Builders of welding cells need a six-axis robot arm on its own pedestal, to TIG-weld stainless pipes, tanks and frames for small fabricators. Skilled welders are scarce, and the seams are long and repeated. The cell builder supplies the controller, with 200 V three-phase drives and 24 V for brakes, and the welding source. The arm must fit these, bolt to a concrete floor and reach work on tables.

The arc is started by high frequency, which must be kept from the arm and from the floor's steelwork. Torches get knocked, and cables wear: both must be put right on site without parting the main joints. Some cells change to wire-fed welding later, which should need no new cables through the arm. The robot works indoors, among spatter and grinding dust.

This is a middle-priced product: cost matters, but a robot that loses its seam is worth nothing. The maker is a machine works that builds in batches. The volume doesn't pay for permanent moulds or dies. Its milling machine can't take pieces near a metre long, and heat treatment of light alloys has to be sent out.

| Need | Target or limit |
|---|---|
| Volume | 400 a year |
| Payload | 8 kg, its centre up to 80 mm beyond the tool flange |
| Reach, waist axis to wrist centre | 1.8 m |
| Top speed, waist to tool | 195, 197, 205, 385, 375, 624 °/s |
| Travel, waist to tool | ±150°, 210°, 230°, ±170°, 200°, ±360° |
| Repeatability | ±0.1 mm |
| Mass | arm 240 kg; all with pedestal and torch 380 kg |
| Foot on the floor | 700 x 700 mm at most |
| Shoulder height | 0.9 to 1.1 m |
| Tool flange | ISO 9409-1-40-4-M6 |
| Welding | 200 A, three minutes in ten |
| Torch gives way | at 10 to 20 N m, and stops the drives through two channels |

**Design reasoning**

## What the reach costs

The worst pose is the arm stretched out level. I allow 28 kg for the upper arm, 38 for the elbow, 15 for the forearm, 4 for the hand and 8 for the payload. The shoulder then holds 9.81 x (28x0.38 + 38x0.80 + 15x1.3 + 4x1.7 + 8x1.85) = about 800 N m. Every kilogram at the elbow counts, so the castings beyond the shoulder are aluminium and those below it are iron.

The links are 155 mm from waist to shoulder axis, 760 mm of upper arm, and a forearm of 875 mm set 150 mm across: 155 + 760 + √(150² + 875²) = 1,803 mm. The base's mounting face is at 570 mm and the shoulder 425 mm above it, at 995 mm.

## Where drives and cables go

| Choice | Taken | Weighed | Why it loses |
|---|---|---|---|
| Waist cables | Loops round a column; motor on the axis | Through a hollow reducer | Bundles of 19 and 11 mm need a 30 mm passage. The 100 mm motor must move at least 65 mm aside and gets another gear stage |
| Elbow motor | At the elbow | At the shoulder, with a rod linkage | With the reducer it saves 10 kg x 9.81 x 0.76 m = 75 N m, but one linkage reaches dead centre before 180°, and 230° is asked |
| Upper arm | Open channel under a screwed plate | Closed box | Stiffer in torsion, but it needs a core, and the harness has to be threaded through |
| Torch lead | Outside, on two rods | Through the forearm | The lead is 32 mm thick; the roll drive's wire tube has a 17 mm bore |
| Twist motor | In the wrist housing | In the hand | Its wires would cross 240° of bend |

The last choice costs a belt, two mitre pairs and a coupling: bending also turns the twist drive. The bend has to be zeroed first.

## Six drives

| Axis | Motor, ratio | Continuous / peak, N m | Weight to hold, N m |
|---|---|---|---|
| Waist | 1.5 kW, 141 | 570 / 1,700 | none |
| Shoulder | 2.5 kW, 140 | 975 / 2,290 | about 800 |
| Elbow | 1 kW, 140 | 380 / 1,020 | about 220 |
| Roll | 150 W, 30 x 48/18 = 80 | 26 / 50 | about 20 |
| Bend | 100 W, 100 | 22 / 54 | about 20 |
| Twist | 100 W, 50 | 7 / 23 | 8 kg up to 89 mm off its axis |

For roll and bend, the payload's centre lies √(204² + 70²) = 216 mm from the bend axis: 17 N m, and the hand adds about 3.

Waist and shoulder share one size of cycloidal reducer, and the elbow has a smaller one. Their own bearings carry the links. Twelve bolts hold each carrier by friction, good for 5,300 N m on the large size and 3,000 on the small.

The roll's hollow strain-wave unit allows 258 N m of tilt on its own bearing, but the forearm may bring an estimated 540 at the drives' peak. A second, crossed roller ring of 80 x 120 x 16 mm sits in front of it and must take the other 282; that share has to be worked out from their stiffness.

## A runaway at the waist

The waist's stop is a 25 mm pin of soft steel at 198 mm radius. It bends at an estimated 25 kN and is then renewed. That is 25 x 0.198 = 4.95 kN m, almost three times the drive's peak of 1.7, so the motor alone can't bend it.

The same blow puts an estimated 235 MPa into the root of the turret's lug, too much for grey iron: the turret is of ductile iron, which yields at about 320. It also bends the upper arm sideways, to an estimated 128 MPa beside its windows. A356 yields at about 80 MPa as cast and 180 in T6, so this casting goes out for treatment before it is cut. Near the shoulder its inner face swells and the cable trough's floor climbs to the hub.

## Keeping the arc's high frequency out

The base stands on four 20 mm phenolic pads, and phenolic bushes keep its bolts off the pedestal. At the tool, a 17 mm phenolic disc parts the torch mount from the flange. Its smallest air gap is 5 mm, from a sunk screw head to the next steel piece. A phenolic block under the torch is the second barrier.

## A torch that gives way

A 500 N spring draws six ball-headed pins, on a 30 mm radius, into vees. The mount tips over two balls at 500 x 0.026 = 13 N m and over one at 500 x 0.030 = 15 N m. A switch with two closed contacts then opens the drives' supply, and the brakes close. The vees bring the tool point back after a knock, and dowels keep bracket, block and torch in line. The joints of the phenolic disc and of the spacer behind it have only pilots and screws, so a knock can turn the torch there. They need dowels too, which aren't in the model yet.

## Pieces and how they are made

At 400 a year, sand patterns pay and dies don't.

| Pieces | Material | Process | What it asks of the shape |
|---|---|---|---|
| Pedestal | S235 | Cut, sawn, welded | Top faced after welding |
| Base; turret | Grey iron; ductile iron | Sand cast, milled | Draft, cores for the cable rooms |
| Upper arm | A356, T6 | Sand cast without cores, cut outside on a longer machine | Both hubs bored in one clamping |
| Elbow housing, forearm, wrist, hand | A356 | Sand cast, milled | Draft; stock on seats |
| Roll case, motor flanges, adapter | 6061-T6 | Turned | Pilots true to one axis |
| Roll and bend caps, roll hub, sensor pieces | Mainly C45 | Turned | Sunk screws where pieces turn close by |
| Shafts, gears | 42CrMo4 | Turned, hobbed | Keys of one size |
| Flat covers, hood, lead carrier | DC01 | Laser cut, some bent | Flat outlines |
| Insulators | Phenolic | Milled, turned | Torch block clamped right through |
| Rod mounts | Acetal | Milled | Plain blocks |

Motors, reducers, bearings, seals, belts, mitre gears, torch and sockets are bought.

## Wires, hoses and later wire feeding

The harness rolls in a taped loop round the base's column, passes the shoulder in a soft 35 mm sleeve and lies in the arm's trough. The wrist's wires twist along the roll axis. A welding lead and a four-core feeder lead come up past the waist with the harness and end on the upper arm, ready for wire feeding. The torch lead holds current cable, argon hose and two water hoses.

The price is tight bending. I estimate 42 mm inside radius at the waist, where 74 would be usual, so these runs are wear parts. Their life must be tested before release.

## Building and serving it

1. Weld, face and anchor the pedestal.
2. Bolt the waist reducer under the turret, lay the cable loops round the base's column, join turret and base, and set them on the pads.
3. Screw two reducers into the upper arm, hang it on the turret and bolt the carrier from the motor's side.
4. Add elbow housing, roll cartridge, forearm and wrist, then the wrist's motors and belts.
5. Lay the rest of the harness, close the covers, fit torch and lead, and zero the axes on their marks, the shoulder with a gauge pin.

The waist loop's clips are reached through the connector box. Each main reducer has a grease inlet and an outlet. An M12 eye bolt, good for 340 kg, lifts the folded arm.

## Check against the brief

| Target | Verdict |
|---|---|
| 8 kg payload | Met by calculation at the shoulder: full stretch asks about 800 N m. A 2 kW motor would give 780 continuous, 20 too few; the 2.5 kW motor gives 780 x 2.5/2 = 975 at the same rated speed. It is 19 mm longer and wants a larger amplifier, set to hold the peak at 2,290 N m, not the 2,860 it could reach, for the sake of the reducer and the roll's bearings. Not shown at the bend: about 20 of 22 N m, on a guess for the hand, which must be weighed |
| Reach 1.8 m | Met: 1,803 mm |
| Speeds | To be tested: the bend motor must turn at 375 x 100 / 6 = 6,250 rpm, the others at 4,600 to 5,300. Many 100 W motors stop at 6,000, so a faster one must be specified |
| Travel | Met by the joints: ±170°, 245°, 265°, ±190°, 240°, ±400°. Missed with the torch fitted: its supply loop can't follow all of it, and its lead twists too far at the ends of the wrist's travel; to be tested once both are changed |
| ±0.1 mm | To be tested |
| Mass | Met by estimate: 216 and 339 kg |
| Foot, shoulder height | Met: 600 x 600 mm, 995 mm |
| Tool flange | Met: four M6 on a 40 mm circle, 25 mm recess, 6 mm dowel hole |
| 200 A, three minutes in ten | Met by the water-cooled torch's rating; lead heating to be tested |
| High frequency | To be tested: the collision switch's screened lead goes round the phenolic disc. Its earthed screen must first end short of the switch, not on it as drawn |
| Torch gives way | 13 to 15 N m by calculation, two channels; the spring's tolerance and the torch's own weight have yet to go into that sum |
| Repair on site | To be tested |
| Later wire feeding | Met as far as the upper arm, where both leads end; an outer extension goes on to the feeder |
| Spatter, dust | Not shown: only the connector plate has a gasket. The other covers need them, then a trial |
| Controller | Voltages met: six 200 V motors, 24 V brakes. Amplifiers and encoders must be agreed with the cell builder |
| Concrete floor | Six M12 anchors; their pull at the drives' peak is to be worked out |
| 400 a year, middle price | Processes suit the volume; not costed |

Three weak spots weigh most. Only waist and shoulder have hard stops; controller and brakes keep the other axes' range. A runaway elbow could swing past its range into someone who is teaching the arm, so it needs hard stops too, outside the 230° asked; their blow on housing and upper arm has to be worked out. The torch lead is twisted about twice the usual amount at the ends of the wrist's travel, so programs should avoid them. It needs about twice the free length between front rod and torch, and a trial that the slack clears the work. Its supply loop can't follow the whole travel of the main axes, so the cell's zone limits must hold the arm within its reach. The asked travel needs a longer loop on a support that swings with the waist, to be worked out with the cell builder.

The model below still has no elbow stops, no dowels at the phenolic disc and its spacer, and a gasket on the connector plate only. Its torch lead and loop are too short, the switch lead's screen ends on the switch, and the bend motor's top speed isn't specified. All of this must be put right before it is released.

design.py (build123d, millimetres) builds the pieces and their assembly, and ends with product, the parts list, where each made piece names the folder of its shop programs. Its other words: bodies: what moves as one, the first standing still; joins: how the copies of a body hold; joints: a tree, each at 0 in the pose drawn; couples: gears, screws, belts and cables; cables: drawn only; order: each copy with the way it comes from, and how far; show: about six seconds of the product at work; stands: false if it is held, hung or bolted down; mounted: what a wall, door or bench holds; yearly: how many are made in a year; spec: the ratings, loads, sizes and flows of such a product; drives: what moves each axis; tools: tool points with their payload; harnesses: wires and cables with their ends, holds and runs, cut to length. Part 1 of 5:

FILE: design.py
"""Six-axis TIG welding robot, 1.8 m reach and 8 kg payload, on a round pedestal."""
import math
from collections import namedtuple
from functools import cache

from build123d import *


# ---------------------------------------------------------------- axes and pose
MOUNT_Z = 570  # the base's mounting face above the floor
SHOULDER_X, SHOULDER_Z = 155, 425
UPPER_LENGTH, ELBOW_OFFSET, FORE_LENGTH = 760, 150, 875
HAND_OFFSET, FLANGE_X = 70, 124
WAIST_POSE, SHOULDER_POSE, ELBOW_POSE, ROLL_POSE, BEND_POSE = 90, 25.6, 20.6, -5, -79
DECK_Y, DECK_SLOPE = 170, 18.5  # the sloping top of the elbow housing

# In each link's frame X runs along the link, and Z along its hinge toward the upper arm's side.
BASE = Pos(0, 0, MOUNT_Z)
SHOULDER = BASE * Pos(SHOULDER_X, 0, SHOULDER_Z) * Rot(90, 0, 0)
UPPER = SHOULDER * Rot(0, 0, 90 + SHOULDER_POSE)
ELBOW = UPPER * Pos(UPPER_LENGTH, 0, 0) * Rot(0, 0, ELBOW_POSE - 90)
ON_DECK = Pos(0, DECK_Y, 0) * Rot(0, 0, DECK_SLOPE)
DECK = ELBOW * ON_DECK
FORE = ELBOW * Pos(0, ELBOW_OFFSET, 0) * Rot(ROLL_POSE, 0, 0)
WRIST = FORE * Pos(FORE_LENGTH, 0, 0)
HAND = WRIST * Rot(0, 0, BEND_POSE)
TOOL = HAND * Pos(0, HAND_OFFSET, 0)

PX, NX, PY, NY, PZ, NZ = (1, 0, 0), (-1, 0, 0), (0, 1, 0), (0, -1, 0), (0, 0, 1), (0, 0, -1)
TO_X, TO_Y, FLIP = Rot(0, 90, 0), Rot(-90, 0, 0), Rot(180, 0, 0)  # turn a piece's z to +X, +Y, -Z

# ---------------------------------------------------------------- shop standards
DRAFT, STOCK, LEAD_IN, BLEND = 1.5, 2, 0.5, 3
PLAY, WIDE_PLAY = 0.04, 0.1  # a pilot is this much under its seat; the large aluminium ones more
TIGHT, SLIP = 0.01, 0.02  # a hole is so much under a bearing ring or dowel that is pressed in, or over one that slides
RING_LEAD, MARK = 2.4, (3, 1.5)  # the depth of an O-ring's 30 degree lead-in; a zero mark, across and deep
CORD, GROOVE = 2.4, (3, 1.9)  # the O-rings' cord, and the groove in a face that squeezes it by a fifth
PITCH = {3: 0.5, 4: 0.7, 5: 0.8, 6: 1, 8: 1.25, 10: 1.5, 12: 1.75, 16: 2}
TAP_DRILL = {3: 2.5, 4: 3.3, 5: 4.2, 6: 5, 8: 6.8, 10: 8.5, 12: 10.2}
CLEAR = {3: 3.4, 4: 4.5, 5: 5.5, 6: 6.6, 8: 9, 10: 11, 12: 13.5, 16: 18}
COUNTERBORE = {3: 6.5, 4: 8, 5: 10, 6: 11, 8: 14.5, 10: 17.5, 12: 20}

# A machined feature. way points out of the metal, spots are the middles of its mouths.
# face, skim: stock up to depth above the spot comes off a rectangle or a circle. pocket: size is (width, height, corner).
# spigot: size is (its diameter, the diameter cleared round it). groove: size is (inner, outer diameter). seat: a bore that fits, with a lead-in.
# ease: a seat's mouth, bored a little wider. spot: a counterbore. tap: blind thread. nut: thread right through.
# lead: the cone that eases an O-ring into a seat. undercut: a snap ring's groove in a bore.
Cut = namedtuple("Cut", "kind way spots size depth")


def facing(origin, way):
    """The plane at origin that looks along way."""
    way = Vector(way)
    across = Vector(PY if abs(way.X) > 0.9 else PX)
    return Plane(origin, across - way * across.dot(way), way)


def ring(centre, way, circle, count, start=0):
    turns = [math.radians(start + 360 * k / count) for k in range(count)]
    return [tuple(facing(centre, way).from_local_coords((circle / 2 * math.cos(t), circle / 2 * math.sin(t)))) for t in turns]


def grid(centre, way, width, height):
    return [tuple(facing(centre, way).from_local_coords((u * width / 2, v * height / 2))) for u, v in ((-1, -1), (1, -1), (1, 1), (-1, 1))]


def polar(radius, angle, z=0):
    return (radius * math.cos(math.radians(angle)), radius * math.sin(math.radians(angle)), z)


def shifted(spots, way, by):
    return [tuple(Vector(s) + Vector(way) * by) for s in spots]


def level(points, z):
    return [(p[0], p[1], z) for p in points]


def at(frame, *point):
    return tuple((frame * Pos(*point)).position)


def toward(frame, way):
    return tuple(Vector(at(frame, *way)) - frame.position)


def cutter(kind, size, depth):
    """What one feature takes out, below z = 0 (stock: above it)."""
    if kind == "face":
        return prism(box(-size[0] / 2, size[0] / 2, -size[1] / 2, size[1] / 2), 0, depth)
    if kind == "pocket":
        return prism(box(-size[0] / 2, size[0] / 2, -size[1] / 2, size[1] / 2, size[2]), 0, -depth)
    if kind in ("spigot", "groove"):
        return Solid.revolve(Plane.XZ * Face(outline(box(size[0] / 2, size[1] / 2, -depth, 1))), 360, Axis.Z)
    r, floor = size / 2, depth if kind == "skim" else -depth
    wall = [(r + LEAD_IN, 0), (r, -LEAD_IN), (r, floor)] if kind == "seat" else [(r, 0), (r, floor)]
    if kind == "lead":
        wall[0] = (r + depth * math.tan(math.radians(30)), 0)
    if kind == "tap":
        wall += [(TAP_DRILL[size] / 2, floor), (TAP_DRILL[size] / 2, floor - 2 * PITCH[size])]
    return Solid.revolve(Plane.XZ * Face(Wire.make_polygon([(0, 0), *wall, (0, wall[-1][1])])), 360, Axis.Z)


def machine(cuts):
    """Takes the listed features out of the part that is being built."""
    for kinds in (("face", "skim", "pocket"), ("spigot", "seat", "bore"), ("groove", "ease", "lead", "spot", "drill", "ream", "tap", "nut"), ("undercut",)):
        if tools := [facing(s, c.way).location * cutter(c.kind, c.size, c.depth) for c in cuts if c.kind in kinds for s in c.spots]:
            add(tools, mode=Mode.SUBTRACT)


def zero_mark(spot, way):
    """A drilled dot. Each joint but the shoulder has one on either link, and they face each other at its zero, which tells the motor's turn; the encoder gives the rest."""
    return Cut("drill", way, [spot], *MARK)


def outline(corners, inset=0.0, z=0.0):
    """A closed wire through corners (x, y, radius), listed anticlockwise, moved in by inset."""
    points, runs = [Vector(c[0], c[1], z) for c in corners], []
    for k, (point, corner) in enumerate(zip(points, corners)):
        a, b = (point - points[k - 1]).normalized(), (points[(k + 1) % len(points)] - point).normalized()
        turn = math.atan2(a.cross(b).Z, a.dot(b))
        inward = Vector(PZ).cross(a + b).normalized()
        point += inward * (inset / math.cos(turn / 2))
        if len(corner) < 3 or not corner[2]:
            runs.append([point])
            continue
        radius = max(corner[2] - math.copysign(1, turn) * inset, 0.5)
        reach = radius * abs(math.tan(turn / 2))
        runs.append([point - a * reach, point + inward * math.copysign(radius / math.cos(turn / 2) - radius, turn), point + b * reach])
    edges = []
    for before, run in zip(runs[-1:] + runs, runs):
        edges += [Edge.make_line(before[-1], run[0])] + ([Edge.make_three_point_arc(*run)] if len(run) > 1 else [])
    return Wire(edges)


def box(x0, x1, y0, y1, radius=0):
    return [(x0, y0, radius), (x1, y0, radius), (x1, y1, radius), (x0, y1, radius)]


def prism(corners, z0, z1):
    return Solid.extrude(Face(outline(corners, z=z0)), (0, 0, z1 - z0))


def slab(corners, z0, z1, edge=0, draft=DRAFT, inset=0):
    """A drafted block: the outline at the parting z0, narrower at z1, where its edge is rounded."""
    lean = abs(z1 - z0) * math.tan(math.radians(draft))
    solid = Solid.make_loft([outline(corners, inset, z0), outline(corners, inset + lean, z1)], ruled=True)
    return solid.fillet(edge, solid.edges().group_by(Axis.Z)[-1 if z1 > z0 else 0]) if edge else solid


def lozenge(corners, half, edge=0, draft=DRAFT, inset=0, parting=0):
    """The same, drafted both ways from the parting."""
    upper, lower = (slab(corners, parting, parting + side * half, edge, draft, inset) for side in (1, -1))
    return upper.fuse(lower)


def boss(x, y, d, z0, z1, edge=0, draft=DRAFT):
    """A drafted round boss, d across at z0."""
    lean = abs(z1 - z0) * math.tan(math.radians(draft))
    solid = Solid.make_cone(d / 2, d / 2 - lean, abs(z1 - z0), Plane((x, y, z0), (0.6, 0.8, 0), (0, 0, z1 - z0)))
    return solid.fillet(edge, solid.edges().group_by(Axis.Z)[-1 if z1 > z0 else 0]) if edge else solid


def blend(solid, radius=BLEND):
    """Adds a solid to the casting that is being built, with a fillet where the two meet."""
    add(solid)
    fillet(edges(Select.NEW), radius)


def flowing(rows, count):
    """Rows at even steps, on curves through the given ones that never overshoot them."""
    rates = [[(v - u) / (b[0] - a[0]) for u, v in zip(a, b)] for a, b in zip(rows, rows[1:])]
    slopes = [rates[0], *([2 * p * q / (p + q) if p * q > 0 else 0 for p, q in zip(a, b)] for a, b in zip(rates, rates[1:])), rates[-1]]
    for i in range(count):
        x = rows[0][0] + (rows[-1][0] - rows[0][0]) * i / (count - 1)
        k = max(j for j in range(len(rows) - 1) if rows[j][0] <= x)
        h = rows[k + 1][0] - rows[k][0]
        t = (x - rows[k][0]) / h
        yield [(1 + 2 * t) * (1 - t) ** 2 * a + t * (1 - t) ** 2 * h * p + t * t * (3 - 2 * t) * b + t * t * (t - 1) * h * q
               for a, b, p, q in zip(rows[k], rows[k + 1], slopes[k], slopes[k + 1])]


def across(x, y0, y1, z0, mid, z1, below, above, draft=2.0):
    """A link's section at x: widest at the parting mid, drafted both ways, with corner radii below and above."""
    low, high = ((z - mid) * math.tan(math.radians(draft)) for z in (z0, z1))
    corners = [(y0 - low, z0, below), (y1 + low, z0, below), (y1, mid), (y1 - high, z1, above), (y0 + high, z1, above), (y0, mid)]
    return Plane.YZ.offset(x) * Face(outline(corners))


# A turned shape: it starts at z = start; outside and inside are steps (diameter, up to z); an inside of 0 is solid.
Round = namedtuple("Round", "start outside inside edge", defaults=((), LEAD_IN))


def stepped(shape, inside=False):
    """Points (radius, z) along the outside or the inside, with a chamfer on each corner that stands out."""
    steps, sign = (shape.inside or [(0, shape.outside[-1][1])], -1) if inside else (shape.outside, 1)
    points, z0 = [], shape.start
    for k, (d, z1) in enumerate(steps):
        rises = (sign * (d - steps[j][0]) / 2 if 0 <= j < len(steps) else math.inf for j in (k - 1, k + 1))
        first, last = (rise if shape.edge and rise < 0.55 else min(shape.edge, rise / 2) for rise in rises)
        points += [(d / 2 - sign * first, z0), (d / 2, z0 + first)] if d and first > 0 else [(d / 2, z0)]
        points += [(d / 2, z1 - last), (d / 2 - sign * last, z1)] if d and last > 0 else [(d / 2, z1)]
        z0 = z1
    return [p for p, before in zip(points, [(-1, 0)] + points) if math.dist(p, before) > 1e-6]


def half_section(shape):
    return Plane.XZ * Face(Wire.make_polygon(stepped(shape) + stepped(shape, True)[::-1]))


def turned(shape, cuts=()):
    with BuildPart() as piece:
        revolve(half_section(shape), Axis.Z)
        machine(cuts)
    return piece.part


# A piece of one outline from z = 0 to thick; holes are (points, diameter), right through.
Plate = namedtuple("Plate", "corners thick holes", defaults=((),))


def flat(plate, cuts=()):
    with BuildPart() as piece:
        with BuildSketch():
            add(Face(outline(plate.corners)))
            for points, d in plate.holes:
                with Locations(*[p[:2] for p in points]):
                    Circle(d / 2, mode=Mode.SUBTRACT)
        extrude(amount=plate.thick)
        machine(cuts)
    return piece.part


# ---------------------------------------------------------------- catalogue sizes of the drives
# Cycloidal reducers, measured from the carrier's threaded face: the case's flange lies from flange[0] to flange[1], and has plain holes.
# Twelve bolts carry the torque at that face by friction: 5,300 N m on size 100 and 3,000 on size 42, on degreased faces. A pilot centres it, and one diamond pin clocks it.
Cyclo = namedtuple("Cyclo", "rim pilot carrier length flange circle count screw bolt_circle bolt pin_circle")
RV100 = Cyclo(189, 160, 134, 80, (20, 35), 174, 16, 8, 108, 12, 80)
RV42 = Cyclo(159, 133, 112, 62, (14, 26), 146, 16, 6, 88, 10, 68)
CARRIER_THREAD, GEAR_TEETH_AT = 24, (10, 24)  # how deep the face's threads go, and where the input gear meshes
PIN_HEAD, PIN_FOOT, PIN_LAND = (10, 10), (6, 9), 2.5  # the diamond pin, DIN 6321 C: diameters and lengths
# Servo motors, measured back from the flange's face: where stator, brake and encoder end.
Servo = namedtuple("Servo", "square pilot circle screw ear shaft reach stator brake length")
WAIST_MOTOR = Servo(100, 95, 115, 8, 10, 19, 55, 115, 148, 190)
SHOULDER_MOTOR = Servo(100, 95, 115, 8, 10, 19, 55, 153, 186, 228)
ELBOW_MOTOR = Servo(80, 70, 90, 5, 8, 19, 40, 92, 122, 146)
ROLL_MOTOR = Servo(38, 30, 45, 3, 6, 8, 23, 66, 92, 110)
WRIST_MOTOR = Servo(38, 30, 45, 3, 6, 8, 17, 54, 79, 96)
GEAR_SLEEVE, INPUT_SEAL = 32, (32, 47, 7)
GEAR_BORE = 38  # the waist's is bored right through with the reducer's seat; the motor's pilot is bored true to it
GREASE_CIRCLE, NIPPLE_R, SEAL_WASHER = 122, 84, (6.7, 10, 1)
FACE_RINGS = {RV100: 60, RV42: 52}  # bores of the O-rings that keep the grease from the carriers' bolts
# Shoulder and elbow motors stand on flanges that cover the carriers' bolts. A flange's spigot backs the input gear's seal, in a bore that is cut right through with the carrier's pilot
Flange = namedtuple("Flange", "d thick circle screw")
SHOULDER_FLANGE, ELBOW_FLANGE, FLANGE_SUNK, FLANGE_SPIGOT = Flange(148, 16, 130, 6), Flange(118, 10, 105, 5), 3, 5


def case_bolts(unit, centre, way):
    return ring(centre, way, unit.circle, unit.count, 180 / unit.count)


def carrier_bolts(unit, centre, way):
    return ring(centre, way, unit.bolt_circle, 12, 15)


def carrier_pin(unit, centre, way):
    return ring(centre, way, unit.pin_circle, 1, 90)


def dowel_holes(way, spots, d, deep, pressed=True):
    """For dowels that go so deep into this piece."""
    return Cut("ream", way, spots, d - TIGHT if pressed else d + SLIP, deep + 1)


def motor_bolts(motor, centre, way):
    return ring(centre, way, motor.circle, 4, 45)


def reducer_seat(unit, centre, way, thread):
    """The pilot bore and threads for a cycloidal reducer's case, and the grease chamber behind it."""
    deep = unit.length - unit.flange[1]
    return [Cut("seat", way, [centre], unit.pilot, deep - 10), Cut("bore", way, shifted([centre], way, 10 - deep), unit.carrier + 6, 13),
            Cut("lead", way, [centre], unit.pilot, RING_LEAD), Cut("tap", way, case_bolts(unit, centre, way), unit.screw, thread)]


def carrier_seat(unit, centre, way, sunk, grip):
    """The pilot, O-ring groove, pin hole and bolt holes for a cycloidal reducer's carrier."""
    middle = FACE_RINGS[unit] + CORD
    return [Cut("seat", way, shifted([centre], way, sunk), unit.carrier, sunk), Cut("groove", way, [centre], (middle - GROOVE[0], middle + GROOVE[0]), GROOVE[1]),
            dowel_holes(way, carrier_pin(unit, centre, way), *PIN_FOOT), Cut("drill", way, carrier_bolts(unit, centre, way), CLEAR[unit.bolt], grip + 1)]


def flange_screws(flange, centre, way):
    return ring(centre, way, flange.circle, 4)


def flange_seat(flange, centre, way):
    """Face and threads for a motor's flange, and the lead-in of the input gear's seal."""
    return [Cut("skim", way, [centre], flange.d + 4, FLANGE_SUNK + 3), Cut("lead", way, [centre], INPUT_SEAL[1], 1),
            Cut("tap", way, flange_screws(flange, centre, way), flange.screw, 12)]


def grease_way(nipple, way, sunk):
    """A sunk nipple's recess and thread, and the drilling between two of the carrier's bolts to the input gear."""
    return [Cut("spot", way, shifted([nipple], way, sunk), 20, sunk), Cut("tap", way, [nipple], 8, 10), Cut("drill", way, [nipple], TAP_DRILL[8], NIPPLE_R - INPUT_SEAL[1] / 2 + 0.5)]


def flange_shape(flange, motor):
    return Round(-FLANGE_SPIGOT, [(INPUT_SEAL[1] - PLAY, 0), (flange.d, flange.thick)], [(GEAR_SLEEVE + 4, flange.thick - 3.5), (motor.pilot, flange.thick)])


def flange_cuts(flange, motor):
    top = (0, 0, flange.thick)
    return [Cut("drill", PZ, flange_screws(flange, top, PZ), CLEAR[flange.screw], flange.thick), Cut("nut", PZ, motor_bolts(motor, top, PZ), motor.screw, flange.thick)]


def make_shoulder_flange():
    return turned(flange_shape(SHOULDER_FLANGE, SHOULDER_MOTOR), flange_cuts(SHOULDER_FLANGE, SHOULDER_MOTOR))


def make_elbow_flange():
    return turned(flange_shape(ELBOW_FLANGE, ELBOW_MOTOR), flange_cuts(ELBOW_FLANGE, ELBOW_MOTOR))


# ---------------------------------------------------------------- pedestal
PLATE, FLOOR_SIDE, TOP_SIDE, ANCHOR_PITCH, BOLT_SQUARE = 20, 600, 390, 275, 320
COLUMN_D, COLUMN_WALL = 320, 8
TOP_T = PLATE - 1  # the top plate is faced after welding
UNDER_TOP = PLATE + TOP_T  # from the mounting face down through pad and top plate
COLUMN_LENGTH = MOUNT_Z - UNDER_TOP - PLATE
COLUMN_CUTS = [Cut("drill", NY, [(0, -COLUMN_D / 2, COLUMN_LENGTH - 29)], 6, COLUMN_WALL + 1)]  # lets the air out while it is welded
ANCHORS = [(x * ANCHOR_PITCH, y * ANCHOR_PITCH, PLATE) for y in (-1, 1) for x in (-1, 0, 1)]
FOOT_BOLTS = grid((0, 0, 0), PZ, BOLT_SQUARE, BOLT_SQUARE)
FLOOR_PLATE = Plate(box(-FLOOR_SIDE / 2, FLOOR_SIDE / 2, -FLOOR_SIDE / 2, FLOOR_SIDE / 2, 3), PLATE)
FLOOR_CUTS = [Cut("drill", PZ, ANCHORS, CLEAR[12], PLATE)]
TOP_PLATE = Plate(box(-TOP_SIDE / 2, TOP_SIDE / 2, -TOP_SIDE / 2, TOP_SIDE / 2, 5), PLATE, [([(0, 0)], 40)])  # vent
BUSH_D = 22
TOP_CUTS = [Cut("drill", PZ, level(FOOT_BOLTS, PLATE), BUSH_D, PLATE)]
FIXTURE_HOLES, FIXTURE_SINK = Cut("drill", PZ, grid((0, 0, PLATE), PZ, 180, 180), CLEAR[8], PLATE), 24  # countersunk draw bolts hold the pedestal while it is faced
TOP_FACE = Cut("face", PZ, [(0, 0, TOP_T)], (TOP_SIDE + 2, TOP_SIDE + 2), PLATE - TOP_T)
PAD = Plate(box(-96, 80, -96, 80, 28), PLATE)  # about its bolt
PAD_CUTS = [Cut("drill", PZ, [(0, 0, PLATE)], 17, PLATE)]
BUSH_COLLAR = 4
BUSH = Round(-BUSH_COLLAR, [(38, 0), (BUSH_D - 0.3, TOP_T - 1)], [(16.5, TOP_T - 1)])  # keeps the bolt off the pedestal


def make_floor_plate():
    return flat(FLOOR_PLATE, FLOOR_CUTS)


def make_column():
    with BuildPart() as column:
        with BuildSketch():
            Circle(COLUMN_D / 2)
            Circle(COLUMN_D / 2 - COLUMN_WALL, mode=Mode.SUBTRACT)
        extrude(amount=COLUMN_LENGTH)
        machine(COLUMN_CUTS)
    return column.part


def make_top_plate():
    with BuildPart() as plate:
        add(flat(TOP_PLATE, [*TOP_CUTS, TOP_FACE]))
        with Locations(*FIXTURE_HOLES.spots):
            CounterSinkHole(FIXTURE_HOLES.size / 2, FIXTURE_SINK / 2, counter_sink_angle=90)
    return plate.part


def make_insulating_pad():
    return flat(PAD, PAD_CUTS)


def make_insulating_bush():
    return turned(BUSH)


# ---------------------------------------------------------------- base
FOOT_SIDE, FOOT_H, DRUM_D, DRUM_H, DRUM_WALL = 370, 24, 340, 180, 10
BOLT_SEAT = FOOT_H - STOCK
WAIST_Z, CARRIER_GRIP = 170, 25  # the reducer's output face, on the column inside the drum, and the iron under its bolts' heads
BOX_HALF, BOX_Y, BOX_TOP = 130, 305, 136  # the connector box
PANEL_Z = 72
PANEL_SCREWS = [(x, BOX_Y, PANEL_Z + z) for z in (-52, 52) for x in (-115, 0, 115)]
HOOD_SCREWS = [(x, BOX_Y - 14, BOX_TOP) for x in (-70, 70)]
# The waist's stop is a ductile pin in a cast block. A runaway at full speed and reach (570 J) bends it by 30 degrees at 25 kN; it is then driven out and renewed
WAIST_STOP, STOP_BLOCK_HALF, STOP_BLOCK_Z = (0, 198, 140), 35, 82
STOP_PIN_D, STOP_SOCKET, STOP_HEIGHT = 25, 50, 60
STOP_PIN, STOP_SLEEVE = Round(-STOP_SOCKET, [(STOP_PIN_D + 0.04, STOP_HEIGHT)], edge=1), (STOP_PIN_D - 0.5, 31, 30)
LOOP_R, LEAD_LOOP_R, CLIP_SCREW_R = 142, 112, 125  # harness and welding lead roll round the column in two loops, side by side
BASE_CLIP_AT, TURRET_CLIP_AT, TRAY_CLIP_AT = 36, 150, 100
CLIP_REACH = 24  # from the tray clip's middle to its screw
BASE_CLIP = polar(CLIP_SCREW_R, BASE_CLIP_AT, FOOT_H)
BASE_EARTH, EARTH_BOSS = polar(136, 105, FOOT_H + 6), 22  # its face is left bare
DRAIN_AT, DRAIN_Z, DRAIN_R = 120, 157, 78.5  # the waist's old grease leaves under the reducer, by a pipe through the drum
DRAIN_WAY, WAIST_MARK_AT = polar(1, DRAIN_AT), 45
BASE_DRAINS = Cut("drill", NZ, ring((0, 0, 5), NZ, 290, 4), 8, FOOT_H - 4)
BASE_DRILLED = [BASE_DRAINS, Cut("drill", DRAIN_WAY, [polar(168, DRAIN_AT, DRAIN_Z)], 12.5, 12), Cut("tap", DRAIN_WAY, [polar(DRAIN_R, DRAIN_AT, DRAIN_Z)], 8, 13),
                Cut("drill", DRAIN_WAY, [polar(DRAIN_R, DRAIN_AT, DRAIN_Z)], TAP_DRILL[8], 62), zero_mark(polar(167, WAIST_MARK_AT, DRUM_H - 5), polar(1, WAIST_MARK_AT))]
LINER_T, LINER_R, WALL_TAPE = 1.5, (87, 154), 0.5  # the loops glide on acetal below and on polyethylene tape outside
BASE_CUTS = [
    Cut("face", NZ, [(0, 0, 0)], (FOOT_SIDE + 4, FOOT_SIDE + 4), 3),
    Cut("spot", NZ, carrier_bolts(RV100, (0, 0, WAIST_Z - CARRIER_GRIP - 4), NZ), COUNTERBORE[12], 4),
    Cut("drill", NZ, FOOT_BOLTS, CLEAR[16], FOOT_H),
    Cut("nut", NZ, level([BASE_CLIP], 4), 6, FOOT_H - 3),
    Cut("nut", NZ, level([BASE_EARTH], 4), 6, BASE_EARTH[2] - 3),
    Cut("nut", NZ, grid((0, 0, 0), NZ, 332, 252), 10, FOOT_H),  # for lifting eyes and levelling screws
    Cut("skim", PZ, [(0, 0, DRUM_H)], DRUM_D + 4, 3),
    Cut("spot", PZ, shifted([WAIST_STOP], PZ, 46), 36, 46),  # takes the sprue's stub off too
    Cut("ream", PZ, [WAIST_STOP], STOP_PIN_D, WAIST_STOP[2] - STOP_BLOCK_Z + 1),
    Cut("spot", PZ, shifted([BASE_EARTH], PZ, 3), EARTH_BOSS + 2, 3),
    Cut("spot", PZ, [(0, 0, WAIST_Z)], 36, WAIST_Z - DRAIN_Z + 4),
    Cut("skim", PZ, [(0, 0, WAIST_Z + 3)], 172, 3),
    *carrier_seat(RV100, (0, 0, WAIST_Z), PZ, 3, CARRIER_GRIP),
    Cut("pocket", PZ, [(0, BOX_Y - 10, BOX_TOP + 3)], (2 * BOX_HALF + 24, 36, 9), 3),
    Cut("spot", PZ, level(FOOT_BOLTS, FOOT_H + 1), 36, STOCK + 1),
    Cut("tap", PZ, HOOD_SCREWS, 5, 10),
    Cut("face", PY, [(0, BOX_Y, PANEL_Z)], (2 * BOX_HALF + 10, 150), 5),
    Cut("tap", PY, PANEL_SCREWS, 5, 11),
]


@cache
def base_blank():
    half = FOOT_SIDE / 2
    with BuildPart() as blank:
        add(slab(box(-half, half, -half, half, 22), 5, FOOT_H, 4))
        for x, y, _ in grid((0, 0, 0), PZ, 264, 264):  # it stands on its four corners
            add(slab(box(x - 52, x + 52, y - 52, y + 52, 21), 5, -STOCK))
        add(boss(0, 0, DRUM_D, 5, DRUM_H + STOCK, draft=1.1))
        fillet([e for e in blank.edges().filter_by(GeomType.CIRCLE) if e.radius > 160 and abs(e.arc_center.Z - FOOT_H) < 0.1], 5)
        blend(slab(box(-BOX_HALF, BOX_HALF, 60, BOX_Y + 4.5, 8), 5, BOX_TOP + STOCK, 3, 1.1))
        add(slab(box(-STOP_BLOCK_HALF, STOP_BLOCK_HALF, 150, WAIST_STOP[1] + STOP_BLOCK_HALF, 15), 130, WAIST_STOP[2] + STOCK, 2))
    return blank.part


@cache
def base_room():
    """The ring-shaped cable room, the connector box and the hollow of the column."""
    wall = DRUM_D / 2 - DRUM_WALL
    with BuildPart() as room:
        revolve(Plane.XZ * Face(outline([(0, WAIST_Z + 5), (78, WAIST_Z + 5), (81, FOOT_H, 5), (wall, FOOT_H, 5), (wall - 3, DRUM_H + 12), (0, DRUM_H + 12)])), Axis.Z)
        add(Plane.XZ * prism(box(-116, 116, FOOT_H + 2, BOX_TOP - 8, 8), -95, 26 - BOX_Y))
        add(Plane.XZ * prism(box(-106, 106, PANEL_Z - 44, PANEL_Z + 44, 8), -200, -BOX_Y - 15))
        revolve(Plane.XZ * Face(outline([(0, -10), (69, -10), (66, WAIST_Z - 27, 1.5), (0, WAIST_Z - 27)])), Axis.Z)
        add(slab(box(-STOP_BLOCK_HALF, STOP_BLOCK_HALF, wall + 1, WAIST_STOP[1] + STOP_BLOCK_HALF, 15), 130, STOP_BLOCK_Z, 4), mode=Mode.SUBTRACT)
        add(boss(*BASE_EARTH[:2], EARTH_BOSS, FOOT_H - 1, BASE_EARTH[2] + STOCK, draft=5), mode=Mode.SUBTRACT)
    return room.part


def make_base():
    with BuildPart() as base:
        add(base_blank())
        add(base_room(), mode=Mode.SUBTRACT)
        machine(BASE_CUTS)
        for hole in BASE_DRILLED:
            machine([hole])
    return base.part


def make_stop_pin():
    return turned(STOP_PIN)


def make_loop_liner():
    with BuildPart() as liner:
        with BuildSketch():
            Circle(LINER_R[1])
            for spots, d in (([(0, 0)], 2 * LINER_R[0]), ([BASE_CLIP], CLEAR[6]), ([BASE_EARTH], EARTH_BOSS + 3), (BASE_DRAINS.spots, BASE_DRAINS.size)):
                with Locations(*[s[:2] for s in spots]):
                    Circle(d / 2, mode=Mode.SUBTRACT)
        extrude(amount=LINER_T)
    return liner.part


def make_wall_tape():
    """It lies on the drum's drafted inside, all round but for the connector box."""
    low, high = ((DRUM_D / 2 - DRUM_WALL - 3 * (z - FOOT_H) / (DRUM_H + 12 - FOOT_H), z) for z in (FOOT_H + 6, DRUM_H - 2))
    with BuildPart() as tape:
        revolve(Rot(0, 0, 140) * (Plane.XZ * Face(outline([low, high, (high[0] - WALL_TAPE, high[1]), (low[0] - WALL_TAPE, low[1])]))), Axis.Z, 260)
    return tape.part


# The connector plate and what it carries. Its z points out of the box, its y down.
GASKET_T, GASKET_SHUT = 1.5, 1.25
ON_PANEL = Pos(0, BOX_Y + GASKET_SHUT, PANEL_Z) * TO_Y
PANEL = BASE * ON_PANEL
PANEL_T, STANDOFF_H, BOARD_T = 3, 8, 1.6
POWER_SOCKET, SIGNAL_SOCKET, WELD_SOCKET, FEEDER_SOCKET, EARTH_STUD = (-75, 12), (-24, -20), (-24, 22), (-53, -33), (-96, -32)
LARGE_SOCKET, SMALL_SOCKET, FEEDER_THREAD, PANEL_HOLES = 50, 25, 16, [(x, PANEL_Z - z) for x, _, z in PANEL_SCREWS]
EARTH_STACK = (0.7, 5.9, 6.7)  # behind a toothed washer: the stud's own nut, the wire's ring, and the nut that clamps it
BOARD_AT, BOARD_SIZE, BOARD_HOLES, CELL_AT = (48, 0), (100, 76), grid((0, 0, 0), PZ, 90, 66), (-25, 24)
BOARD_POSTS = [(BOARD_AT[0] + x, BOARD_AT[1] + y, 0) for x, y, _ in BOARD_HOLES]
PAIRS = [[f"PS{k}+", f"PS{k}-"] for k in range(1, 7)]
ENCODER_PINS = [["+5V", "0V", "BAT", "0V", *pair, "FG"] for pair in PAIRS]  # FG: the screens, earthed by the board's posts on the plate's bare inside
STOP_PINS = ["STOP1+", "STOP1-", "STOP2+", "STOP2-", "FG"]
# The board's plugs differ in length, so none fits another's place: the middle of each, and its nets.
BOARD_PLUGS = {"J1": ((-30, -10), sum(PAIRS, ["5V_IN", "0V"]) + STOP_PINS + [""]), "J2": ((-2, -10), sum(ENCODER_PINS[:3], []) + [""]), "J3": ((29, -10), sum(ENCODER_PINS[3:], []) + STOP_PINS)}
CONNECTOR_PLATE = Plate(box(-124, 124, -61, 61, 6), PANEL_T, [(PANEL_HOLES, CLEAR[5]), ([POWER_SOCKET], LARGE_SOCKET + 0.4),
                                                           ([SIGNAL_SOCKET, WELD_SOCKET], SMALL_SOCKET + 0.4), ([FEEDER_SOCKET], FEEDER_THREAD + 0.4), ([EARTH_STUD], CLEAR[6]), (BOARD_POSTS, CLEAR[3])])
HOOD_T, HOOD_HALF, HOOD_DROP = 2, BOX_HALF + 5, 134
HOOD_Y = (BOX_Y - 24, 415, 465)  # where it starts, and ends at the top and at the bottom


def make_connector_plate():
    return flat(CONNECTOR_PLATE)


def make_panel_gasket():
    return flat(Plate(CONNECTOR_PLATE.corners, GASKET_T, [(PANEL_HOLES, CLEAR[5])]), [Cut("pocket", PZ, [(0, 0, GASKET_T)], (214, 90, 8), GASKET_T)])


def make_encoder_board():
    width, height = BOARD_SIZE
    return flat(Plate(box(-width / 2, width / 2, -height / 2, height / 2), BOARD_T, [(BOARD_HOLES, 3.2), (shifted([(2.75, 6, 0), (49.25, -6, 0)], CELL_AT, 1), 2.64)]))


def channel(half, drop, t):
    """The section of a bent channel: its back lies from y = 0 to t, its legs hang down."""
    return [(-half, -drop), (t - half, -drop), (t - half, 0, t), (half - t, 0, t), (half - t, -drop), (half, -drop), (half, t, 2 * t), (-half, t, 2 * t)]


def make_connector_hood():
    start, top, bottom = HOOD_Y
    with BuildPart() as hood:
        add(Plane.XZ * prism(channel(HOOD_HALF, HOOD_DROP, HOOD_T), -start, -bottom))
        with BuildSketch(Plane.YZ):
            Polygon((top, 10), (top, -10), (bottom, -HOOD_DROP), (bottom + 10, -HOOD_DROP), (bottom + 10, 10), align=None)
        extrude(amount=HOOD_HALF, both=True, mode=Mode.SUBTRACT)
        with Locations(*level(HOOD_SCREWS, HOOD_T)):
            Hole(CLEAR[5] / 2, HOOD_T)
    return hood.part


# ---------------------------------------------------------------- turret (in the base's frame; parted at y = 0)
SKIRT_Z, TRAY_Z, TRAY_FLOOR, TRAY_TOP, TRAY_HALF = DRUM_H + 2, 207, 219, 278, 175
BARREL_D, BARREL_BACK, BARREL_FRONT, SHOULDER_FACE = 202, -2, 53, 48  # along the shoulder's axis; the reducer's carrier is bolted to SHOULDER_FACE
WAIST_SEAT, WAIST_MOTOR_AT, WAIST_WALL = (0, 0, WAIST_Z + RV100.flange[1]), (0, 0, WAIST_Z + 110), 27
SHOULDER_SEAT, SHOULDER_FLANGE_AT = ((SHOULDER_X, -z, SHOULDER_Z) for z in (SHOULDER_FACE, BARREL_BACK + FLANGE_SUNK))
TRAY_PLAN = [(-120, -TRAY_HALF - STOCK, 4), (150, -TRAY_HALF - STOCK), (152, -96, 10), (174, -60, 30), (177, 0), (174, 60, 40),
             (110, TRAY_HALF, 40), (-120, TRAY_HALF, 30), (-203, 55, 60), (-206, 0), (-203, -55, 60)]
TRAY_NEAR = [(-230, 203), (150, 203), (150, 214), (134, 234, 10), (130, 267, 12), (80, 298, 20), (40, 299, 40), (-70, 283, 20), (-230, 283)]
TRAY_POCKET = [(-113, -162, 8), (-74, -162, 8), (-74, -66), (52, -66, 6), (52, 14), (158, 14, 10), (158, 58, 28), (102, 162, 28), (-113, 162, 18), (-190, 51, 48), (-190, -51, 48)]
WING_Y, WING_STEP = -86, 360
WING = [(-72, 270), (120, 270), (120, 444), (-11, 444, 8), (-11, WING_STEP + 4, 3), (-72, WING_STEP + 4, 8)]
TUNNEL = [(-98, TRAY_FLOOR + 1, 6), (102, TRAY_FLOOR + 1, 6), (104, 256, 6), (68, 278, 6), (-98, 266, 6)]
CONDUIT_D, OUTLET, OUTLET_WAY = 35, (108, -150, 294), (30, -45, 55)  # the conduit leaves the side box's front slope
OUTLET_NECK = 38  # the outlet's boss meets that slope all round
HORN_Z = 336  # the barrel's foot ends blunt beside the arm's hub
SIDE_SCREWS = [(x, -TRAY_HALF, z) for x, z in ((-109, 266), (-109, 216), (44, 285), (116, 252), (116, 220))]
TRAY_SCREWS = [(x, y, TRAY_TOP) for x, y in ((-82, -168.5), (-128, -153), (-196, -30), (-196, 30), (-128, 153))]
SLING_SCREWS = [(x, -78, WING_STEP) for x in (-57, -33)]
SHOULDER_BUMPER, FORWARD_BUMPER = (-29, -124, 284), (139, -118, 256)  # the upper arm's two lower bosses meet them
LIFTING_THREAD = (SHOULDER_X, -14, SHOULDER_Z + 100)  # an M12 eye bolt (340 kg) lifts the folded arm here, and comes out before a run; the sling bracket only steadies it
LUG_R, ZERO_LUG = 112, 125  # with the upper arm upright, a gauge pin in that lug enters a hole in the turret
SHOULDER_ZERO = at(BASE.inverse() * SHOULDER, *polar(LUG_R, ZERO_LUG + 90, 75))
TURRET_CLIP, TRAY_CLIP = polar(CLIP_SCREW_R, TURRET_CLIP_AT, TRAY_Z), polar(LOOP_R - CLIP_REACH, TRAY_CLIP_AT, TRAY_Z)
WAIST_NIPPLE, SHOULDER_NIPPLE = (0, GREASE_CIRCLE / 2, WAIST_MOTOR_AT[2]), (SHOULDER_X + NIPPLE_R, -34, SHOULDER_Z)  # grease goes in here, and out beyond the reducer
SHOULDER_GREASE = grease_way(SHOULDER_NIPPLE, PX, 18)
TUNNEL_CLIP = (-30, -112, 241)
LEAD_HOLE = (136, -148, 238)  # the built-in welding lead leaves the side box here
WAIST_MOTOR_FACE, WAIST_MOTOR_PILOT = Cut("pocket", PZ, [(-8, 48, WAIST_MOTOR_AT[2] + 3)], (118, 226, 31.5), 3), Cut("bore", PZ, [WAIST_MOTOR_AT], WAIST_MOTOR.pilot, 4)
TRAY_DRAINS = Cut("drill", PY, [(x, TRAY_HALF, TRAY_FLOOR + 5.5) for x in (-58, 70)], 10, 15)  # the open part of the tray drains outward
FLOOR_DRAINS = Cut("drill", NZ, level([(92, 150), (-105, 147), (-180, 0), (-100, -150)], 202), CLEAR[8], 18)  # outside the skirt; they take the fixture's screws too
SKIRT_MARK = zero_mark(polar(DRUM_D / 2 - 3.3, WAIST_MARK_AT + WAIST_POSE, SKIRT_Z + 5), polar(1, WAIST_MARK_AT + WAIST_POSE))
TURRET_DRILLED = [TRAY_DRAINS, SKIRT_MARK, *SHOULDER_GREASE[1:], Cut("drill", PX, shifted([LEAD_HOLE], PX, 6), 22, 42), Cut("ream", NY, [SHOULDER_ZERO], 6, 7)]
TURRET_CUTS = [
    Cut("skim", NZ, [(0, 0, SKIRT_Z)], DRUM_D, 3),
    Cut("skim", NZ, [WAIST_SEAT], BARREL_D + 4, 3),
    *reducer_seat(RV100, WAIST_SEAT, NZ, 18),
    Cut("seat", NZ, shifted([WAIST_MOTOR_AT], NZ, WAIST_WALL), GEAR_BORE, WAIST_WALL + 4),
    FLOOR_DRAINS,
    Cut("nut", NZ, [TURRET_CLIP, TRAY_CLIP], 6, TRAY_FLOOR - TRAY_Z),
    Cut("face", NY, [(10, -TRAY_HALF, 246)], (300, 180), 3),
    Cut("skim", NY, [(SHOULDER_X, -BARREL_FRONT, SHOULDER_Z)], RV100.rim + 3, 3),
    *carrier_seat(RV100, SHOULDER_SEAT, NY, BARREL_FRONT - SHOULDER_FACE, CARRIER_GRIP),
    Cut("seat", NY, [SHOULDER_SEAT], INPUT_SEAL[1], SHOULDER_FACE - BARREL_BACK + 4),
    Cut("tap", NY, SIDE_SCREWS, 5, 10),
    Cut("tap", NY, [TUNNEL_CLIP], 6, 12),
    *flange_seat(SHOULDER_FLANGE, SHOULDER_FLANGE_AT, PY),
    Cut("spot", PY, carrier_bolts(RV100, SHOULDER_FLANGE_AT, PY), COUNTERBORE[RV100.bolt], SHOULDER_FACE - CARRIER_GRIP - BARREL_BACK - FLANGE_SUNK),
    Cut("seat", PZ, shifted([WAIST_MOTOR_AT], NZ, WAIST_MOTOR_PILOT.depth), *INPUT_SEAL[1:]),
    Cut("tap", PZ, motor_bolts(WAIST_MOTOR, WAIST_MOTOR_AT, PZ), WAIST_MOTOR.screw, 17.5),
    Cut("nut", PZ, [WAIST_NIPPLE], 8, WAIST_WALL),
    Cut("pocket", PZ, [(-144, 0, TRAY_TOP + 6)], (138, 374, 9), 6),
    Cut("pocket", PZ, [(-48, -83, WING_STEP + 5)], (72, 56, 9), 5),
    Cut("spot", PZ, shifted([SHOULDER_BUMPER], PZ, 6), 28, 6),
    Cut("nut", PZ, [SHOULDER_BUMPER], 12, 16),
    Cut("tap", PZ, TRAY_SCREWS, 4, 7.5),
    Cut("tap", PZ, SLING_SCREWS, 8, 14),
    Cut("spot", PZ, shifted([LIFTING_THREAD], PZ, 3), 31, 3),
    Cut("tap", PZ, [LIFTING_THREAD], 12, 23.5),
    Cut("spot", PX, shifted([FORWARD_BUMPER], PX, 4), 28, 4),
    Cut("tap", PX, [FORWARD_BUMPER], 12, 18),
    SHOULDER_GREASE[0],
]


@cache
def turret_blank():
    side = Plane.XZ  # its z is -y
    with BuildPart() as blank:
        add(side * slab(TRAY_NEAR, 0, TRAY_HALF + 5, draft=1.2))
        add(side * slab(box(-230, 190, 203, 283), 0, -TRAY_HALF - 5, draft=1.2))
        add(side * slab(box(100, 190, 203, 283), 0, 96, draft=1.2))
        add(prism(TRAY_PLAN, 190, 310), mode=Mode.INTERSECT)
        add(Pos(0, 0, SKIRT_Z - STOCK) * Solid.make_cylinder(DRUM_D / 2 - 3.5, 32))
        add(side * lozenge(box(160, 212, SKIRT_Z + 2, 236, 5), 14, 2))  # the waist's stop lug, for whose blow the turret is of ductile iron (EN-GJS-500-7)
        add(side * lozenge(box(-210, -196, 207, 274, 3), 46, 1.5))  # raised panels on the tray's back and on its near corner
        add(side * slab(box(-171, -123, 204, 228, 6), 0, 190, draft=1.2) & Pos(0, -6, 0) * prism(TRAY_PLAN, 190, 310))
        with BuildPart():  # the upright's wing, with its pocket and the recess round the hub
            add(side * slab(WING, 0, -WING_Y, 2))
            add(side * slab([(-46, 304, 4), (24, 304, 4), (-8, 341, 4), (-46, 341, 4)], 5 - WING_Y, 76, 2, 5), mode=Mode.SUBTRACT)
            add(side * slab([(0, 358, 8), (52, 303, 8), (140, 303), (140, 470), (62, 470)], 5 - WING_Y, 74, BLEND, 5), mode=Mode.SUBTRACT)
        for face in (BARREL_FRONT + STOCK + 1, BARREL_BACK - STOCK):
            add(side * boss(SHOULDER_X, SHOULDER_Z, BARREL_D + 2, 0, face, 2))
        blend(facing(OUTLET, OUTLET_WAY).location * boss(0, 0, CONDUIT_D + 17, -OUTLET_NECK, 0, 1), 1)
        for face in (70, -2):  # the barrel's foot
            add(side * slab([(56, 230), (174, 230), (241, 378), (56, 420)], 0, face, 1.5))
        add(side * slab(box(110, FORWARD_BUMPER[0] + 5, 238, 274, 5), 0, 134, 1, 1.2))  # the forward bumper's pad
        add(side * boss(SHOULDER_X, SHOULDER_Z, BARREL_D + 11, 5 - WING_Y, BARREL_FRONT + STOCK, 2), mode=Mode.SUBTRACT)  # the reducer's case and the arm's hub turn in here
        add(side * slab(box(200, 250, HORN_Z, 390), 5 - WING_Y, BARREL_FRONT + STOCK), mode=Mode.SUBTRACT)
    return blank.part


@cache
def turret_room():
    """The tray, the well of the waist motor, the cable tunnel and the hollow for the waist's reducer."""
    with BuildPart() as room:
        add(prism(TRAY_POCKET, TRAY_FLOOR, 292))
        add(prism(box(-100, 52, -66, 10, 6), 270, 455))
        add(prism([(40, -102, 6), (130, -102, 6), (162, -56, 20), (162, 30), (40, 30)], TRAY_FLOOR, 266))
        add(Plane.XZ * prism([(68, 250), (160, 250), (162, 288, 20), (188, 314, 3), (126, 322, 40), (68, 360, 5)], -20, 46))
        add(Pos(0, 0, TRAY_Z) * Solid.make_cylinder(BARREL_D / 2, WAIST_MOTOR_AT[2] + STOCK - TRAY_Z), mode=Mode.SUBTRACT)
        add(prism(box(-84, -76, 40, 170), TRAY_FLOOR - 1, TRAY_FLOOR + 11), mode=Mode.SUBTRACT)  # a dam keeps the open part's dirt from the harness's opening
        add(Plane.XZ * prism(TUNNEL, -TUNNEL_CLIP[1], TRAY_HALF + 12))
        add(Solid.make_cylinder(CONDUIT_D / 2 + 3, 50, facing(OUTLET, OUTLET_WAY).offset(-48)))
        add(prism([(-153, -22, 10), (-118, -100, 10), (-84, -74, 10), (-111, -14, 10), (-111, 26, 10), (-153, 26, 10)], TRAY_Z - 5, TRAY_FLOOR + 5))
        revolve(Plane.XZ * Face(outline([(0, 170), (158, 170), (158, TRAY_Z, 3), (BARREL_D / 2, TRAY_Z), (BARREL_D / 2 - 1, 203), (77, 203), (76, 237, 3), (67, 237), (66, 250, 3), (0, 250)])), Axis.Z)
    return room.part


def make_turret():
    with BuildPart() as turret:
        add(turret_blank())
        add(turret_room(), mode=Mode.SUBTRACT)
        machine([*TURRET_DRILLED, WAIST_MOTOR_FACE, WAIST_MOTOR_PILOT, *TURRET_CUTS])
    return turret.part


COVER_T, WELD_NUT_HOLE = 2, 6
SIDE_COVER = Plate([(-119, 208, 2), (145, 208, 2), (129, 233, 8), (125, 264, 10), (78, 293, 16), (40, 294, 30), (-70, 277, 20), (-119, 277, 2)], COVER_T,
                   [([(x, z) for x, _, z in SIDE_SCREWS], CLEAR[5])])
TRAY_COVER = Plate([(-120, -174, 3), (-76, -174, 3), (-76, 12, 3), (-128, 12, 6), (-128, 62, 6), (-76, 62, 3), (-76, 174, 3), (-120, 174, 28), (-204, 54, 58), (-204, -54, 58)], COVER_T,
                   [(TRAY_SCREWS, CLEAR[4])])
PAPER_T, PAPER_CURL, PAPER_Y = 0.3, 9, 17
PAPER_PLAN = [(-159, -96), (-77, -88), (-77, -14), (-108, PAPER_Y + 1), (-170, PAPER_Y + 1)]
PAPER_FRONT = [(-171, 0), (-76, 0), (-76, 1), (-104, 12), (-108, 116), (-116, 122), (-140, 122), (-143, 88), (-171, 26)]
SLING_T, SLING_WIDTH, SLING_HEIGHT, SLING_DEPTH, SLING_EYE, CORNER_GAP = 4, 74, 72, 27, 34, 0.4
SLING_AT = (-50, -64, WING_STEP + SLING_HEIGHT / 2)


def make_side_cover():
    return flat(SIDE_COVER)


def make_tray_cover():
    return flat(TRAY_COVER)


def make_paper():
    t, near, top = PAPER_T, -100, 130
    with BuildPart() as paper:
        add(Plane.YZ * prism([(near, 0), (PAPER_Y, 0, PAPER_CURL), (PAPER_Y, top), (PAPER_Y - t, top), (PAPER_Y - t, t, PAPER_CURL - t), (near, t)], -180, -70))
        add(prism(PAPER_PLAN, 0, top), mode=Mode.INTERSECT)
        add(Plane.XZ * prism(PAPER_FRONT, near, -near), mode=Mode.INTERSECT)
    return paper.part

def make_sling_bracket():
    """A folded box with four walls, open to the upper arm's side, with an eye for the steadying sling in its back."""
    t, wide, high = SLING_T, SLING_WIDTH / 2, SLING_HEIGHT / 2
    with BuildPart() as bracket:
        for plane, half, fold, wall in ((Plane.ZY, high, wide - 2 * t, wide), (Plane.XY, wide, high - 2 * t, high - t - CORNER_GAP)):
            add(plane * prism(channel(half, SLING_DEPTH, t), -fold, fold))
            add([plane * prism(box(u, u + t, -SLING_DEPTH, -t - 1), -wall, wall) for u in (-half, half - t)])  # past the corner's relief each wall is wider than its fold
        machine([Cut("drill", NY, [(0, 0, 0)], SLING_EYE, t), Cut("drill", NZ, shifted(SLING_SCREWS, SLING_AT, -1), CLEAR[8], t)])
    return bracket.part


# ---------------------------------------------------------------- upper arm
# The casting is solution treated and aged to T6 before it is cut, so that the waist's stop pin gives before the arm does
ARM_BELLY, ARM_IN, ARM_PARTING, ARM_FLOOR, ARM_OUT = 90, 105, 113, 125, 168
# Each hub is a closed cup. The reducer's case goes in from the inner side, and is screwed to the cup's rim
SHOULDER_RIM, ELBOW_FACE = (0, 0, SHOULDER_FACE + RV100.flange[1]), 51
ELBOW_RIM, ELBOW_HUB_TOP, SHOULDER_HUB_TOP = (UPPER_LENGTH, 0, ELBOW_FACE + RV42.flange[1]), 126, 144
# x, front edge, rear edge, top
ARM_ROWS = [(-62, -58, 62, 134), (-20, -84, 92, 147), (40, -86, 101, 160), (100, -71, 105, 163), (165, -53, 109, 170), (260, -29, 113, 170), (360, -16, 115, 170),
            (450, -14, 114, 170), (550, -26, 108, 170), (660, -57, 96, 170), (715, -69, 85, 156), (765, -68, 70, 133), (795, -50, 50, 122)]
# x, front edge, rear edge of the cable trough; under the cover it is only as wide as conduit and clips need, which stiffens the arm in torsion
TROUGH_ROWS = [(-90, -26, 30), (-20, -54, 62), (40, -56, 71), (100, -41, 75), (160, -22, 77), (205, -4, 73), (260, 9, 72), (360, 23, 70), (450, 23, 70), (550, 13, 66), (620, -3, 66), (670, -26, 64), (715, -39, 55), (820, -50, 54)]
# Sideways, the waist bends the arm most at the shoulder: there the inner face swells and the trough's floor climbs to the hub
BELLY_ROWS = [(20, -76, 93, ARM_BELLY), (110, -61, 99, ARM_BELLY), (170, -41, 103, 94), (260, -17, 107, 97), (360, -4, 109, 101), (470, -3, 107, ARM_IN + 1)]
FLOOR_RAMP = [(60, 120), (196, 120), (196, ARM_FLOOR - 1), (112, SHOULDER_HUB_TOP - 2, 40), (60, SHOULDER_HUB_TOP - 2)]
ARM_WINDOWS = [[(103, 36, 12), (136, 36, 12), (136, 70, 12), (80, 68, 9)], [(114, -25, 11), (158, -16, 8), (158, 2, 8), (114, 2, 11)]]
ARM_POCKETS = [(300, 45), (430, 50), (560, 41)]  # round pockets in the inner face
ARM_BOSSES = [(165, -44), (142, 96), (560, -26), (612, 92)]
ARM_LUGS = [(250, 2), (ZERO_LUG, 1)]  # angle on the hub, number of threads
ARM_SCREWS = [(x, y, ARM_OUT) for x, y in ((252, 89), (392, 91), (650, 74), (650, -31), (530, 0), (252, -7))]
ARM_PLUG, HUB_PLUG = (UPPER_LENGTH + 33, 0, ELBOW_HUB_TOP - 1), (0, 0, SHOULDER_HUB_TOP)  # where the old grease of elbow and shoulder comes out
ELBOW_MARK_AT = 44
ARM_EARTH = (250, 55, ARM_FLOOR - 1)  # left bare
ARM_MARK = zero_mark(shifted([polar(80.3, ELBOW_MARK_AT - 90, 84)], PX, UPPER_LENGTH)[0], polar(1, ELBOW_MARK_AT - 90))
ARM_CLIPS, TROUGH_REACH = [Pos(200, 22, ARM_FLOOR), Pos(640, 18, ARM_FLOOR) * Rot(0, 0, -30)], 27  # the harness's middle and way, under the cover
LEAD_D, LEAD_REACH = 17, 18  # the built-in welding lead in its sleeve; from its middle to a clip's screw
LEAD_CLIPS = [(190, 40), (450, 54), (652, 22), (294, 28)]
LUG_POST, WRAP_AT, WRAP_WAIST = (200, 8), (378, 6), 19
ARM_NUTS = level([*[(x, y + LEAD_REACH) for x, y in (*LEAD_CLIPS, WRAP_AT)], LUG_POST], ARM_OUT)  # weld nuts under the cover
ARM_CUTS = [
    Cut("skim", NZ, [SHOULDER_RIM], 208, 3),
    *reducer_seat(RV100, SHOULDER_RIM, NZ, 22),
    Cut("skim", NZ, [ELBOW_RIM], 164, 3),
    *reducer_seat(RV42, ELBOW_RIM, NZ, 20),
    Cut("tap", PZ, [at(clip, 0, TROUGH_REACH, 0) for clip in ARM_CLIPS] + [ARM_EARTH], 6, 12.5),
    Cut("nut", NZ, [polar(LUG_R, a + 12 * k - 6 * (n - 1), ARM_IN + 1) for a, n in ARM_LUGS for k in range(n)], 8, 15),
    Cut("pocket", PZ, [(410, 26, ARM_OUT + 3)], (580, 190, 9), 3),
    Cut("tap", PZ, ARM_SCREWS, 5, 12),
    Cut("bore", PZ, shifted([ARM_PLUG], PZ, 3), 12, 3),
    Cut("nut", PZ, [ARM_PLUG], 8, ARM_PLUG[2] - ELBOW_FACE - RV42.length - 2),
    Cut("nut", PZ, [HUB_PLUG], 8, SHOULDER_HUB_TOP - SHOULDER_FACE - RV100.length - 2),
    Cut("bore", PZ, shifted([ARM_EARTH], PZ, 2), 17, 2),
    Cut("bore", PZ, [ARM_NUTS[1], ARM_NUTS[4]], 14, 7),  # room for two of the cover's nuts
]


@cache
def upper_arm_blank():
    rows = list(flowing(ARM_ROWS, 30))
    with BuildPart() as arm:
        loft([across(x, y0, y1, ARM_IN, ARM_PARTING, top, 5, 7, 3) for x, y0, y1, top in rows])
        with BuildPart(mode=Mode.SUBTRACT):
            loft([Plane.YZ.offset(x) * Face(outline([(y0 + 3, ARM_FLOOR, 6), (y1 - 3, ARM_FLOOR, 6), (y1, 180), (y0, 180)])) for x, y0, y1 in flowing(TROUGH_ROWS, 28)])
            add(Plane.XZ * prism(FLOOR_RAMP, -100, 100), mode=Mode.SUBTRACT)
        add(Plane.XZ * prism([(-100, 136), (40, 136, 60), (100, 147, 60), (132, 147, 40), (168, 172), (168, 180), (-100, 180)], 0, 100), mode=Mode.SUBTRACT)  # the front rib dips for the conduit
        for (x, _, rim), d, outer in ((SHOULDER_RIM, 206, SHOULDER_HUB_TOP), (ELBOW_RIM, 162, ELBOW_HUB_TOP)):
            add(boss(x, 0, d, ARM_PARTING, outer, 10, 8).fuse(boss(x, 0, d, ARM_PARTING, rim - STOCK, 1.5)))
        for angle, _ in ARM_LUGS:
            blend(Rot(0, 0, angle) * lozenge([(92, -32), (122, -19, 8), (122, 19, 8), (92, 32)], 6, 1.5, 3, parting=ARM_PARTING))
        for x, y in ARM_BOSSES:
            blend(boss(x, y, 34, ARM_PARTING, 152, 4, 3).fuse(boss(x, y, 34, ARM_PARTING, ARM_IN - 1, 2, 3)), 6)
        loft([across(x, y0, y1, low, ARM_PARTING + 2, ARM_FLOOR - 1, 5, 2, 8) for x, y0, y1, low in flowing(BELLY_ROWS, 14)])
        for (x, _, rim), unit in ((SHOULDER_RIM, RV100), (ELBOW_RIM, RV42)):
            add(boss(x, 0, unit.pilot - 4, rim - 4, rim + unit.length - unit.flange[1] - 16, 3, 2), mode=Mode.SUBTRACT)
        for window in ARM_WINDOWS:
            add(lozenge(window, 36, draft=-3, parting=ARM_PARTING), mode=Mode.SUBTRACT)
        add([boss(x, y, 42, ARM_PARTING - 1, ARM_BELLY - 2, draft=-5) for x, y in ARM_POCKETS], mode=Mode.SUBTRACT)
    return arm.part


def make_upper_arm():
    with BuildPart() as arm:
        add(upper_arm_blank())
        machine([*ARM_CUTS, ARM_MARK])
    return arm.part


ARM_COVER = Plate([(168, -40, 6), (410, 26, 800), (666, -46, 6), (666, 81, 6), (410, 109, 2600), (168, 93, 6)], COVER_T, [(ARM_SCREWS, CLEAR[5]), (ARM_NUTS, WELD_NUT_HOLE)])


def make_arm_cover():
    return flat(ARM_COVER)
